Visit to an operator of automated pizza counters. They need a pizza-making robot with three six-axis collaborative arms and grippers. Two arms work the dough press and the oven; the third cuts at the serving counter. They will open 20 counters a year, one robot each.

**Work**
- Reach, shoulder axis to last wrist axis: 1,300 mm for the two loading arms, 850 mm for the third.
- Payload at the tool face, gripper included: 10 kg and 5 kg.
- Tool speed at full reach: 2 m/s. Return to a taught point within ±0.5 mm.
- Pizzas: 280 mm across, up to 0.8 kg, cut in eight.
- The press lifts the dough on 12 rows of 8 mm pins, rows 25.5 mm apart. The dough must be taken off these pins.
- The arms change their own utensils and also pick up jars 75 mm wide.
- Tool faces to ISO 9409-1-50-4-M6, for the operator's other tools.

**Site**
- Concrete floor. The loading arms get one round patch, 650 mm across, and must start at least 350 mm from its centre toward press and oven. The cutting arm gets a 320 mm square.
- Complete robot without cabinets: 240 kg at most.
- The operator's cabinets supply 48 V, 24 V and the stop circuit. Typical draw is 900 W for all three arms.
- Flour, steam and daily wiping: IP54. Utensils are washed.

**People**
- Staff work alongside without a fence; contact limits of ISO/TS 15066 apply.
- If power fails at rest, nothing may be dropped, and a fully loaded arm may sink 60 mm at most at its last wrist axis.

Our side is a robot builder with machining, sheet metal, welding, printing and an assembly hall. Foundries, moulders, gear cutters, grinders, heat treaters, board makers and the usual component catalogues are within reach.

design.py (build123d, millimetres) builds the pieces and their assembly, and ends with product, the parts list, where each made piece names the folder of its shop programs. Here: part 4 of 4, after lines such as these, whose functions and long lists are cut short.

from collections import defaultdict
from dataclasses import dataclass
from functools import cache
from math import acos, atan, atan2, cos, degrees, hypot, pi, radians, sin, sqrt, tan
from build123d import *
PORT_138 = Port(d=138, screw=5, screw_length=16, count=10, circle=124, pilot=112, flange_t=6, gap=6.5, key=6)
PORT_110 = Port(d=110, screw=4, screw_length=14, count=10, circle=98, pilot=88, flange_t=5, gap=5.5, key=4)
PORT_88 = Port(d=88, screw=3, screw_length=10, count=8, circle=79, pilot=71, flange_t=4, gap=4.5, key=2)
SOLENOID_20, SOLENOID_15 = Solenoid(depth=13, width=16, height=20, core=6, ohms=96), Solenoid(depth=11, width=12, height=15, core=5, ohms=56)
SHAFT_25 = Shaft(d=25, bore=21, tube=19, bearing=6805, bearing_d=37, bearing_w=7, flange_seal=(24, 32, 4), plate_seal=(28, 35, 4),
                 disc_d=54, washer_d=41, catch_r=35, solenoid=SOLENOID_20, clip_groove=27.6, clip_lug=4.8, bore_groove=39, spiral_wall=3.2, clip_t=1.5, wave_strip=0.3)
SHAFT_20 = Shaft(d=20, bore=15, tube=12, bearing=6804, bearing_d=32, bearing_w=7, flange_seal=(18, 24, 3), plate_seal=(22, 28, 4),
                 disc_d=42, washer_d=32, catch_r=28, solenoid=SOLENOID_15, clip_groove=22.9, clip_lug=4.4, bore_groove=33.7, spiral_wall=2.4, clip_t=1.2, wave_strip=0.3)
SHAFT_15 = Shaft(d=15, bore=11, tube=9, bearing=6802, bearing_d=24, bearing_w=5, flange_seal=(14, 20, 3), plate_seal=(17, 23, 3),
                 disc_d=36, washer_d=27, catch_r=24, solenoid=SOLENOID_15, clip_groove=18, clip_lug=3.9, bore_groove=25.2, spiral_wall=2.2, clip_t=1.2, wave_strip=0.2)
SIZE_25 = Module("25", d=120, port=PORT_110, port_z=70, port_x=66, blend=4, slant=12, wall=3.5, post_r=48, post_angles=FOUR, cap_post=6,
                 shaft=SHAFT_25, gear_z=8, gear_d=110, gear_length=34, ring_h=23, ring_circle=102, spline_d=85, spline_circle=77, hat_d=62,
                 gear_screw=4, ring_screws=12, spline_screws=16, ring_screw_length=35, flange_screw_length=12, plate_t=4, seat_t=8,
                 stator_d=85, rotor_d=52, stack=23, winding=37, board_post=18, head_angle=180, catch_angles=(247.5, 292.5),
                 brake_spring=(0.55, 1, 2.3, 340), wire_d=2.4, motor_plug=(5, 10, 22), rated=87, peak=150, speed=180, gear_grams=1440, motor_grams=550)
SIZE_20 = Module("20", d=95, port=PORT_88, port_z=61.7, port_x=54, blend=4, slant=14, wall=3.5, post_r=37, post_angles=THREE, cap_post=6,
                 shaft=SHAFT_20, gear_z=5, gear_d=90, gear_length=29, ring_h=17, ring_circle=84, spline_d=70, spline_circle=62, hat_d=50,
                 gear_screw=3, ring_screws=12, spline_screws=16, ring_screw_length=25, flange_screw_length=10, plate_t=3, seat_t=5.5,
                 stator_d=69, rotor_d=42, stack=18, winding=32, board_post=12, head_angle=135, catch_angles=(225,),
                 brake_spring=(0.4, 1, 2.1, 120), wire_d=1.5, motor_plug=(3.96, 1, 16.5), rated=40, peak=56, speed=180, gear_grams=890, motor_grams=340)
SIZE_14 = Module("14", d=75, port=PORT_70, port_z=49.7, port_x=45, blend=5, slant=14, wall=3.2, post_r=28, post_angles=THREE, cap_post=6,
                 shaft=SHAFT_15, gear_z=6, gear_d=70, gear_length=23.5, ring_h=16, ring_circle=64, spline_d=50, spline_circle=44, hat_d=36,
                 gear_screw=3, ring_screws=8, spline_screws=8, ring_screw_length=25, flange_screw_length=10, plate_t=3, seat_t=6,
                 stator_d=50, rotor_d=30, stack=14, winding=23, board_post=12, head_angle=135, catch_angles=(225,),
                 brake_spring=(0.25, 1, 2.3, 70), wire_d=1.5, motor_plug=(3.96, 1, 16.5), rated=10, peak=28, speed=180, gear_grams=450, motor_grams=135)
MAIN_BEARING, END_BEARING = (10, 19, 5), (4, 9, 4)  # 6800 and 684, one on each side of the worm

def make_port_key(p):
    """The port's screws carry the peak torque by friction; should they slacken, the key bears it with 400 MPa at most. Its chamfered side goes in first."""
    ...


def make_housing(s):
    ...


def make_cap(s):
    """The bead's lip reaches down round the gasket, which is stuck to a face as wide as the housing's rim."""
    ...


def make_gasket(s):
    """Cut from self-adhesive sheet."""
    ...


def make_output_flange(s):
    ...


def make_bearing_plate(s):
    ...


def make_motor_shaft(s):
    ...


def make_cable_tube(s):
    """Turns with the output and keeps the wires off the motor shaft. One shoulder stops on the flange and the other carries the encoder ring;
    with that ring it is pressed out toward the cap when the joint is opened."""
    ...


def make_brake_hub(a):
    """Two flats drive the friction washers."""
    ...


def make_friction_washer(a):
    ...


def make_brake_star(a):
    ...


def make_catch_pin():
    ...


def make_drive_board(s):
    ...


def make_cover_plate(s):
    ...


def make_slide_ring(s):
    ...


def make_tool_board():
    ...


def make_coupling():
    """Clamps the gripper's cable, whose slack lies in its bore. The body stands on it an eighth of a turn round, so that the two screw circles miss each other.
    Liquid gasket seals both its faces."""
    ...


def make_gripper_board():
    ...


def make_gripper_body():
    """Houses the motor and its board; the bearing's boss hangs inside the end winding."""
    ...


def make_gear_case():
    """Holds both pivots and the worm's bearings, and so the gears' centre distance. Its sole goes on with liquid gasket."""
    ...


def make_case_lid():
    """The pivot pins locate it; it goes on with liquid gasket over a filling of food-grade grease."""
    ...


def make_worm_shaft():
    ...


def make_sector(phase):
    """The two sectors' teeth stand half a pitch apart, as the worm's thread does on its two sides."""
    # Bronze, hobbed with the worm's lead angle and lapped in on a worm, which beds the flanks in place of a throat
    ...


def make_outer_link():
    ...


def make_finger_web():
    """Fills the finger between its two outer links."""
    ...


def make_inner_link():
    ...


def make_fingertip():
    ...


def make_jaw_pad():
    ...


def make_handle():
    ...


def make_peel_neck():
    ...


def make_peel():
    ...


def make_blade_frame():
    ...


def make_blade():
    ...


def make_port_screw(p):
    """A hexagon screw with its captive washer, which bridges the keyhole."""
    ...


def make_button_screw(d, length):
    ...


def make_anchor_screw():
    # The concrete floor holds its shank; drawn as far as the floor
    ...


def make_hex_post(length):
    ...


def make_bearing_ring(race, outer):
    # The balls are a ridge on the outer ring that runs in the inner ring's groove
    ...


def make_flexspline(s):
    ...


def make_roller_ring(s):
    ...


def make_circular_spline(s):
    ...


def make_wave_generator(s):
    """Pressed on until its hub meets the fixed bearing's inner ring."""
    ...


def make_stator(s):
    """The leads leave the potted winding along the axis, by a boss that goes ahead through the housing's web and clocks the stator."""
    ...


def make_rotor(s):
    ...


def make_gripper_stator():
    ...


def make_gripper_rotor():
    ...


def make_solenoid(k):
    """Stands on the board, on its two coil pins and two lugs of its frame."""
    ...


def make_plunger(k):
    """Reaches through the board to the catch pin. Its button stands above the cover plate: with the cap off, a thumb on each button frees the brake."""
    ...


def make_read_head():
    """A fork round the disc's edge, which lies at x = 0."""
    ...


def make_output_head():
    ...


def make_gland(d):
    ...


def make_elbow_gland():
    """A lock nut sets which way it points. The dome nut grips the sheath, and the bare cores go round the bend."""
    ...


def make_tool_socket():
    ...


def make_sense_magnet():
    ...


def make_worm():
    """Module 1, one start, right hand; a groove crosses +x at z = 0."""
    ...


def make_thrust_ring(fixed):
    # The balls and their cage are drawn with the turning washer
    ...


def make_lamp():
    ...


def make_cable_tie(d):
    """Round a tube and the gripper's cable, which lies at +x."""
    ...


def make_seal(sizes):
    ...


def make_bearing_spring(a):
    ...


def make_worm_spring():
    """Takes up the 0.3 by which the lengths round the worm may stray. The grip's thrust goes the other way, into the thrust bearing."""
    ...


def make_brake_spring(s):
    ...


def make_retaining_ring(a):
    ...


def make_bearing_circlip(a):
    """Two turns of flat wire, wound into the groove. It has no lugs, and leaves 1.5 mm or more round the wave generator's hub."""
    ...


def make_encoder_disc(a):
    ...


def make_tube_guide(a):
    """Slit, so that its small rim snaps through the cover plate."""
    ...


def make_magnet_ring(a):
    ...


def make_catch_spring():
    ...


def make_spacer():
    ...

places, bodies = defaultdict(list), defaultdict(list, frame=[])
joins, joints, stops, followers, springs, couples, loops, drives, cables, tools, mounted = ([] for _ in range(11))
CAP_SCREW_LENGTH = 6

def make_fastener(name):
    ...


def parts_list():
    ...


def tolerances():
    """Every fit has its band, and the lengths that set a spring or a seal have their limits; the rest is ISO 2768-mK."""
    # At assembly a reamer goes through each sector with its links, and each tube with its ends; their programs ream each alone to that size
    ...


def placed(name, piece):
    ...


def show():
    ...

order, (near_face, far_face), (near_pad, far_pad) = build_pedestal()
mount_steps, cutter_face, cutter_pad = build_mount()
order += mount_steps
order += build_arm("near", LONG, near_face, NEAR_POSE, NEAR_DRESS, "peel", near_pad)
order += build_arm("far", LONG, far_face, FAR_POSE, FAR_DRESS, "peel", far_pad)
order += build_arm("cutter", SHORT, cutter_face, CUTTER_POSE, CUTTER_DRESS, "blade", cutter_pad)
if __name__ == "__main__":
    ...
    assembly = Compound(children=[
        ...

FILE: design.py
        *placed("Housing 25", make_housing(SIZE_25)),  # Housing 25
        *placed("Cap 25", make_cap(SIZE_25)),  # Cap 25
        *placed("Cap gasket 25", make_gasket(SIZE_25)),  # Cap gasket 25
        *placed("Output flange 25", make_output_flange(SIZE_25)),  # Output flange 25
        *placed("Bearing plate 25", make_bearing_plate(SIZE_25)),  # Bearing plate 25
        *placed("Motor shaft 25", make_motor_shaft(SIZE_25)),  # Motor shaft 25
        *placed("Cable tube 25", make_cable_tube(SIZE_25)),  # Cable tube 25
        *placed("Slide ring 25", make_slide_ring(SIZE_25)),  # Slide ring 25
        *placed("Drive board 25", make_drive_board(SIZE_25)),  # Drive board 25
        *placed("Cover plate 25", make_cover_plate(SIZE_25)),  # Cover plate 25
        *placed("Stator 25", make_stator(SIZE_25)),  # Stator 25
        *placed("Rotor 25", make_rotor(SIZE_25)),  # Rotor 25
        *placed("Flexspline 25", make_flexspline(SIZE_25)),  # Flexspline 25
        *placed("Crossed roller ring 25", make_roller_ring(SIZE_25)),  # Crossed roller ring 25
        *placed("Circular spline 25", make_circular_spline(SIZE_25)),  # Circular spline 25
        *placed("Wave generator 25", make_wave_generator(SIZE_25)),  # Wave generator 25
        *placed("Brake wave spring 25", make_brake_spring(SIZE_25)),  # Brake wave spring 25
        *placed("Port screw M4", make_port_screw(PORT_110)),  # Port screw M4
        *placed("Housing 20", make_housing(SIZE_20)),  # Housing 20
        *placed("Cap 20", make_cap(SIZE_20)),  # Cap 20
        *placed("Cap gasket 20", make_gasket(SIZE_20)),  # Cap gasket 20
        *placed("Output flange 20", make_output_flange(SIZE_20)),  # Output flange 20
        *placed("Bearing plate 20", make_bearing_plate(SIZE_20)),  # Bearing plate 20
        *placed("Motor shaft 20", make_motor_shaft(SIZE_20)),  # Motor shaft 20
        *placed("Cable tube 20", make_cable_tube(SIZE_20)),  # Cable tube 20
        *placed("Slide ring 20", make_slide_ring(SIZE_20)),  # Slide ring 20
        *placed("Drive board 20", make_drive_board(SIZE_20)),  # Drive board 20
        *placed("Cover plate 20", make_cover_plate(SIZE_20)),  # Cover plate 20
        *placed("Stator 20", make_stator(SIZE_20)),  # Stator 20
        *placed("Rotor 20", make_rotor(SIZE_20)),  # Rotor 20
        *placed("Flexspline 20", make_flexspline(SIZE_20)),  # Flexspline 20
        *placed("Crossed roller ring 20", make_roller_ring(SIZE_20)),  # Crossed roller ring 20
        *placed("Circular spline 20", make_circular_spline(SIZE_20)),  # Circular spline 20
        *placed("Wave generator 20", make_wave_generator(SIZE_20)),  # Wave generator 20
        *placed("Brake wave spring 20", make_brake_spring(SIZE_20)),  # Brake wave spring 20
        *placed("Port screw M3", make_port_screw(PORT_88)),  # Port screw M3
        *placed("Housing 14", make_housing(SIZE_14)),  # Housing 14
        *placed("Cap 14", make_cap(SIZE_14)),  # Cap 14
        *placed("Cap gasket 14", make_gasket(SIZE_14)),  # Cap gasket 14
        *placed("Output flange 14", make_output_flange(SIZE_14)),  # Output flange 14
        *placed("Bearing plate 14", make_bearing_plate(SIZE_14)),  # Bearing plate 14
        *placed("Motor shaft 14", make_motor_shaft(SIZE_14)),  # Motor shaft 14
        *placed("Cable tube 14", make_cable_tube(SIZE_14)),  # Cable tube 14
        *placed("Slide ring 14", make_slide_ring(SIZE_14)),  # Slide ring 14
        *placed("Drive board 14", make_drive_board(SIZE_14)),  # Drive board 14
        *placed("Cover plate 14", make_cover_plate(SIZE_14)),  # Cover plate 14
        *placed("Stator 14", make_stator(SIZE_14)),  # Stator 14
        *placed("Rotor 14", make_rotor(SIZE_14)),  # Rotor 14
        *placed("Flexspline 14", make_flexspline(SIZE_14)),  # Flexspline 14
        *placed("Crossed roller ring 14", make_roller_ring(SIZE_14)),  # Crossed roller ring 14
        *placed("Circular spline 14", make_circular_spline(SIZE_14)),  # Circular spline 14
        *placed("Wave generator 14", make_wave_generator(SIZE_14)),  # Wave generator 14
        *placed("Brake wave spring 14", make_brake_spring(SIZE_14)),  # Brake wave spring 14

        *placed("Brake hub 25", make_brake_hub(SHAFT_25)),  # Brake hub 25
        *placed("Brake star 25", make_brake_star(SHAFT_25)),  # Brake star 25
        *placed("Friction washer 25", make_friction_washer(SHAFT_25)),  # Friction washer 25
        *placed("Bearing 6805 outer ring", make_bearing_ring(SHAFT_25.race, True)),  # Bearing 6805 outer ring
        *placed("Bearing 6805 inner ring", make_bearing_ring(SHAFT_25.race, False)),  # Bearing 6805 inner ring
        *placed("Shaft seal 24", make_seal(SHAFT_25.flange_seal)),  # Shaft seal 24
        *placed("Shaft seal 28", make_seal(SHAFT_25.plate_seal)),  # Shaft seal 28
        *placed("Bearing circlip 37", make_bearing_circlip(SHAFT_25)),  # Bearing circlip 37
        *placed("Bearing wave spring 37", make_bearing_spring(SHAFT_25)),  # Bearing wave spring 37
        *placed("Cable tube guide 19", make_tube_guide(SHAFT_25)),  # Cable tube guide 19
        *placed("Retaining ring 29", make_retaining_ring(SHAFT_25)),  # Retaining ring 29
        *placed("Motor encoder disc 54", make_encoder_disc(SHAFT_25)),  # Motor encoder disc 54
        *placed("Output encoder ring 19", make_magnet_ring(SHAFT_25)),  # Output encoder ring 19
        *placed("Brake hub 20", make_brake_hub(SHAFT_20)),  # Brake hub 20
        *placed("Brake star 20", make_brake_star(SHAFT_20)),  # Brake star 20
        *placed("Friction washer 20", make_friction_washer(SHAFT_20)),  # Friction washer 20
        *placed("Bearing 6804 outer ring", make_bearing_ring(SHAFT_20.race, True)),  # Bearing 6804 outer ring
        *placed("Bearing 6804 inner ring", make_bearing_ring(SHAFT_20.race, False)),  # Bearing 6804 inner ring
        *placed("Shaft seal 18", make_seal(SHAFT_20.flange_seal)),  # Shaft seal 18
        *placed("Shaft seal 22", make_seal(SHAFT_20.plate_seal)),  # Shaft seal 22
        *placed("Bearing circlip 32", make_bearing_circlip(SHAFT_20)),  # Bearing circlip 32
        *placed("Bearing wave spring 32", make_bearing_spring(SHAFT_20)),  # Bearing wave spring 32
        *placed("Cable tube guide 12", make_tube_guide(SHAFT_20)),  # Cable tube guide 12
        *placed("Retaining ring 24", make_retaining_ring(SHAFT_20)),  # Retaining ring 24
        *placed("Motor encoder disc 42", make_encoder_disc(SHAFT_20)),  # Motor encoder disc 42
        *placed("Output encoder ring 12", make_magnet_ring(SHAFT_20)),  # Output encoder ring 12
        *placed("Brake hub 15", make_brake_hub(SHAFT_15)),  # Brake hub 15
        *placed("Brake star 15", make_brake_star(SHAFT_15)),  # Brake star 15
        *placed("Friction washer 15", make_friction_washer(SHAFT_15)),  # Friction washer 15
        *placed("Bearing 6802 outer ring", make_bearing_ring(SHAFT_15.race, True)),  # Bearing 6802 outer ring
        *placed("Bearing 6802 inner ring", make_bearing_ring(SHAFT_15.race, False)),  # Bearing 6802 inner ring
        *placed("Shaft seal 14", make_seal(SHAFT_15.flange_seal)),  # Shaft seal 14
        *placed("Shaft seal 17", make_seal(SHAFT_15.plate_seal)),  # Shaft seal 17
        *placed("Bearing circlip 24", make_bearing_circlip(SHAFT_15)),  # Bearing circlip 24
        *placed("Bearing wave spring 24", make_bearing_spring(SHAFT_15)),  # Bearing wave spring 24
        *placed("Cable tube guide 9", make_tube_guide(SHAFT_15)),  # Cable tube guide 9
        *placed("Retaining ring 19", make_retaining_ring(SHAFT_15)),  # Retaining ring 19
        *placed("Motor encoder disc 36", make_encoder_disc(SHAFT_15)),  # Motor encoder disc 36
        *placed("Output encoder ring 9", make_magnet_ring(SHAFT_15)),  # Output encoder ring 9
        *placed("Catch pin", make_catch_pin()),  # Catch pin
        *placed("Tool board", make_tool_board()),  # Tool board
        *placed("Gripper coupling", make_coupling()),  # Gripper coupling
        *placed("Gripper body", make_gripper_body()),  # Gripper body
        *placed("Gripper board", make_gripper_board()),  # Gripper board
        *placed("Gear case", make_gear_case()),  # Gear case
        *placed("Gear case lid", make_case_lid()),  # Gear case lid
        *placed("Worm shaft", make_worm_shaft()),  # Worm shaft
        *placed("Fingertip", make_fingertip()),  # Fingertip
        *placed("Jaw pad", make_jaw_pad()),  # Jaw pad
        *placed("Utensil handle", make_handle()),  # Utensil handle
        *placed("Peel neck", make_peel_neck()),  # Peel neck
        *placed("Peel", make_peel()),  # Peel
        *placed("Blade frame", make_blade_frame()),  # Blade frame
        *placed("Blade", make_blade()),  # Blade
        *placed("Finger web", make_finger_web()),  # Finger web
        *placed("Finger outer link", make_outer_link()),  # Finger outer link
        *placed("Finger inner link", make_inner_link()),  # Finger inner link
        *placed("Worm sector lower", make_sector(0)),  # Worm sector lower
        *placed("Worm sector upper", make_sector(0.5)),  # Worm sector upper
        *placed("Catch spring", make_catch_spring()),  # Catch spring
        *placed("Brake solenoid 20", make_solenoid(SOLENOID_20)),  # Brake solenoid 20
        *placed("Brake solenoid plunger 20", make_plunger(SOLENOID_20)),  # Brake solenoid plunger 20
        *placed("Brake solenoid 15", make_solenoid(SOLENOID_15)),  # Brake solenoid 15
        *placed("Brake solenoid plunger 15", make_plunger(SOLENOID_15)),  # Brake solenoid plunger 15
        *placed("Motor encoder head", make_read_head()),  # Motor encoder head
        *placed("Output encoder head", make_output_head()),  # Output encoder head
        *placed("Tool socket", make_tool_socket()),  # Tool socket
        *placed("Board spacer", make_spacer()),  # Board spacer
        *placed("Gripper stator", make_gripper_stator()),  # Gripper stator
        *placed("Gripper rotor", make_gripper_rotor()),  # Gripper rotor
        *placed("Gripper encoder magnet", make_sense_magnet()),  # Gripper encoder magnet
        *placed("Bearing 6800 outer ring", make_bearing_ring(MAIN_BEARING, True)),  # Bearing 6800 outer ring
        *placed("Bearing 6800 inner ring", make_bearing_ring(MAIN_BEARING, False)),  # Bearing 6800 inner ring
        *placed("Bearing 684 outer ring", make_bearing_ring(END_BEARING, True)),  # Bearing 684 outer ring
        *placed("Bearing 684 inner ring", make_bearing_ring(END_BEARING, False)),  # Bearing 684 inner ring
        *placed("Worm wave spring", make_worm_spring()),  # Worm wave spring
        *placed("Gripper worm", make_worm()),  # Gripper worm
        *placed("Gripper lamp", make_lamp()),  # Gripper lamp
        *placed("Gripper cable gland", make_gland(8)),  # Gripper cable gland
        *placed("Thrust bearing shaft washer", make_thrust_ring(False)),  # Thrust bearing shaft washer
        *placed("Thrust bearing housing washer", make_thrust_ring(True)),  # Thrust bearing housing washer
        *placed("Cap screw", make_button_screw(3, CAP_SCREW_LENGTH)),  # Cap screw
        *placed("Cable gland M12", make_gland(12)),  # Cable gland M12
        *placed("Elbow cable gland", make_elbow_gland()),  # Elbow cable gland
        *placed("Cable tie 100", make_cable_tie(100)),  # Cable tie 100
        *placed("Cable tie 76", make_cable_tie(76)),  # Cable tie 76
        *placed("Cable tie 62", make_cable_tie(62)),  # Cable tie 62
        *placed("Hex post 6", make_hex_post(6)),  # Hex post 6
        *placed("Hex post 12", make_hex_post(12)),  # Hex post 12
        *placed("Hex post 18", make_hex_post(18)),  # Hex post 18
        *placed("Hex post 25", make_hex_post(25)),  # Hex post 25
        *placed("Reducer screw M3", make_fastener("Reducer screw M3")),  # Reducer screw M3
        *placed("Reducer screw M4", make_fastener("Reducer screw M4")),  # Reducer screw M4
        *placed("Reducer screw M5", make_fastener("Reducer screw M5")),  # Reducer screw M5
        *placed("Socket screw M3", make_fastener("Socket screw M3")),  # Socket screw M3
        *placed("Socket screw M4", make_fastener("Socket screw M4")),  # Socket screw M4
        *placed("Socket screw M5", make_fastener("Socket screw M5")),  # Socket screw M5
        *placed("Base bolt", make_fastener("Base bolt")),  # Base bolt
        *placed("Coupling screw with thread lock", make_fastener("Coupling screw with thread lock")),  # Coupling screw with thread lock
        *placed("Gripper body screw", make_fastener("Gripper body screw")),  # Gripper body screw
        *placed("Handle screw", make_fastener("Handle screw")),  # Handle screw
        *placed("Utensil screw with thread lock", make_fastener("Utensil screw with thread lock")),  # Utensil screw with thread lock
        *placed("Worm set screw", make_fastener("Worm set screw")),  # Worm set screw
        *placed("Encoder set screw", make_fastener("Encoder set screw")),  # Encoder set screw
        *placed("Base dowel", make_fastener("Base dowel")),  # Base dowel
        *placed("Tool dowel", make_fastener("Tool dowel")),  # Tool dowel
        *placed("Finger pivot pin", make_fastener("Finger pivot pin")),  # Finger pivot pin
        *placed("Locating pin", make_fastener("Locating pin")),  # Locating pin
        *placed("Tube pin", make_fastener("Tube pin")),  # Tube pin
        *placed("Key screw 10", make_fastener("Key screw 10")),  # Key screw 10
        *placed("Key screw 8", make_fastener("Key screw 8")),  # Key screw 8
        *placed("Key screw 6", make_fastener("Key screw 6")),  # Key screw 6
        *placed("Anchor screw", make_anchor_screw()),  # Anchor screw
        *placed("Gripper board screw", make_fastener("Gripper board screw")),  # Gripper board screw
        *placed("Port key 6", make_port_key(PORT_138)),  # Port key 6
        *placed("Port key 4", make_port_key(PORT_110)),  # Port key 4
        *placed("Port key 2", make_port_key(PORT_88)),  # Port key 2
        *placed("Finger link pin", make_fastener("Finger link pin")),  # Finger link pin
        *placed("Finger stub pin", make_fastener("Finger stub pin")),  # Finger stub pin
        *placed("Fingertip pin", make_fastener("Fingertip pin")),  # Fingertip pin
    ])

    product = {
        "name": "Pizza-making robot with three six-axis collaborative arms and grippers",
        "yearly": 20,
        "pieces": parts_list(),
        "bodies": bodies, "joins": joins, "joints": joints, "stops": stops, "followers": followers, "springs": springs,
        "loops": loops, "couples": couples, "drives": drives, "tools": tools,
        # 48 V: from each arm's control box, 20 A at peak (short arm 13 A), through the base cable and the red and black pair from board to board.
        # Where that pair grows thinner it is fused: 8 A behind the supply socket of each wrist board, 1.5 A on the tool board.
        # 12 V, 0.3 A: a converter on each drive and gripper board, for its gate drivers. 3.3 V, 0.1 A: from that, for controller, bus and encoders.
        # 24 V, 0.6 A: a converter on the tool board, for the tool socket. 24 V, 5 A at peak: from the control box through the outer cable, for the gripper.
        # Each motor: three half bridges on its drive or gripper board, through the blue, yellow and green leads.
        # Each brake solenoid (48 V; 0.5 A to pull in, in the wrists 0.9 A) and motor encoder head: soldered to the drive board. Each output encoder: its white lead to the board's SPI socket;
        # it tells which turn the motor is on, and the motor disc's index gives the exact zero.
        # Each gripper board: on the outer cable's bus, with the encoder chip and the lamp behind the light pipe. The joints' RS-485 bus: the black and white pair.
        # The stop button and its contactors are in the control boxes: they cut the 48 V and the grippers' 24 V. The catch springs set all brakes, but the worms may let the jaws go until they have brakes of their own.
        # The control boxes hold the mains supply, its earth and the fuses; nothing in the robot is above 48 V. They are left out, and the leads end on the floor
        # Each wire ends in the keyed plug that mates with its board's socket; the plugs aren't drawn
        "cables": cables,
        "order": order,
        "show": show(),
        "tolerances": tolerances(),
        "stands": False, "mounted": mounted,
        "spec": {"grams": 210000, "volts": 48, "watts": 900, "ip": 54},
    }
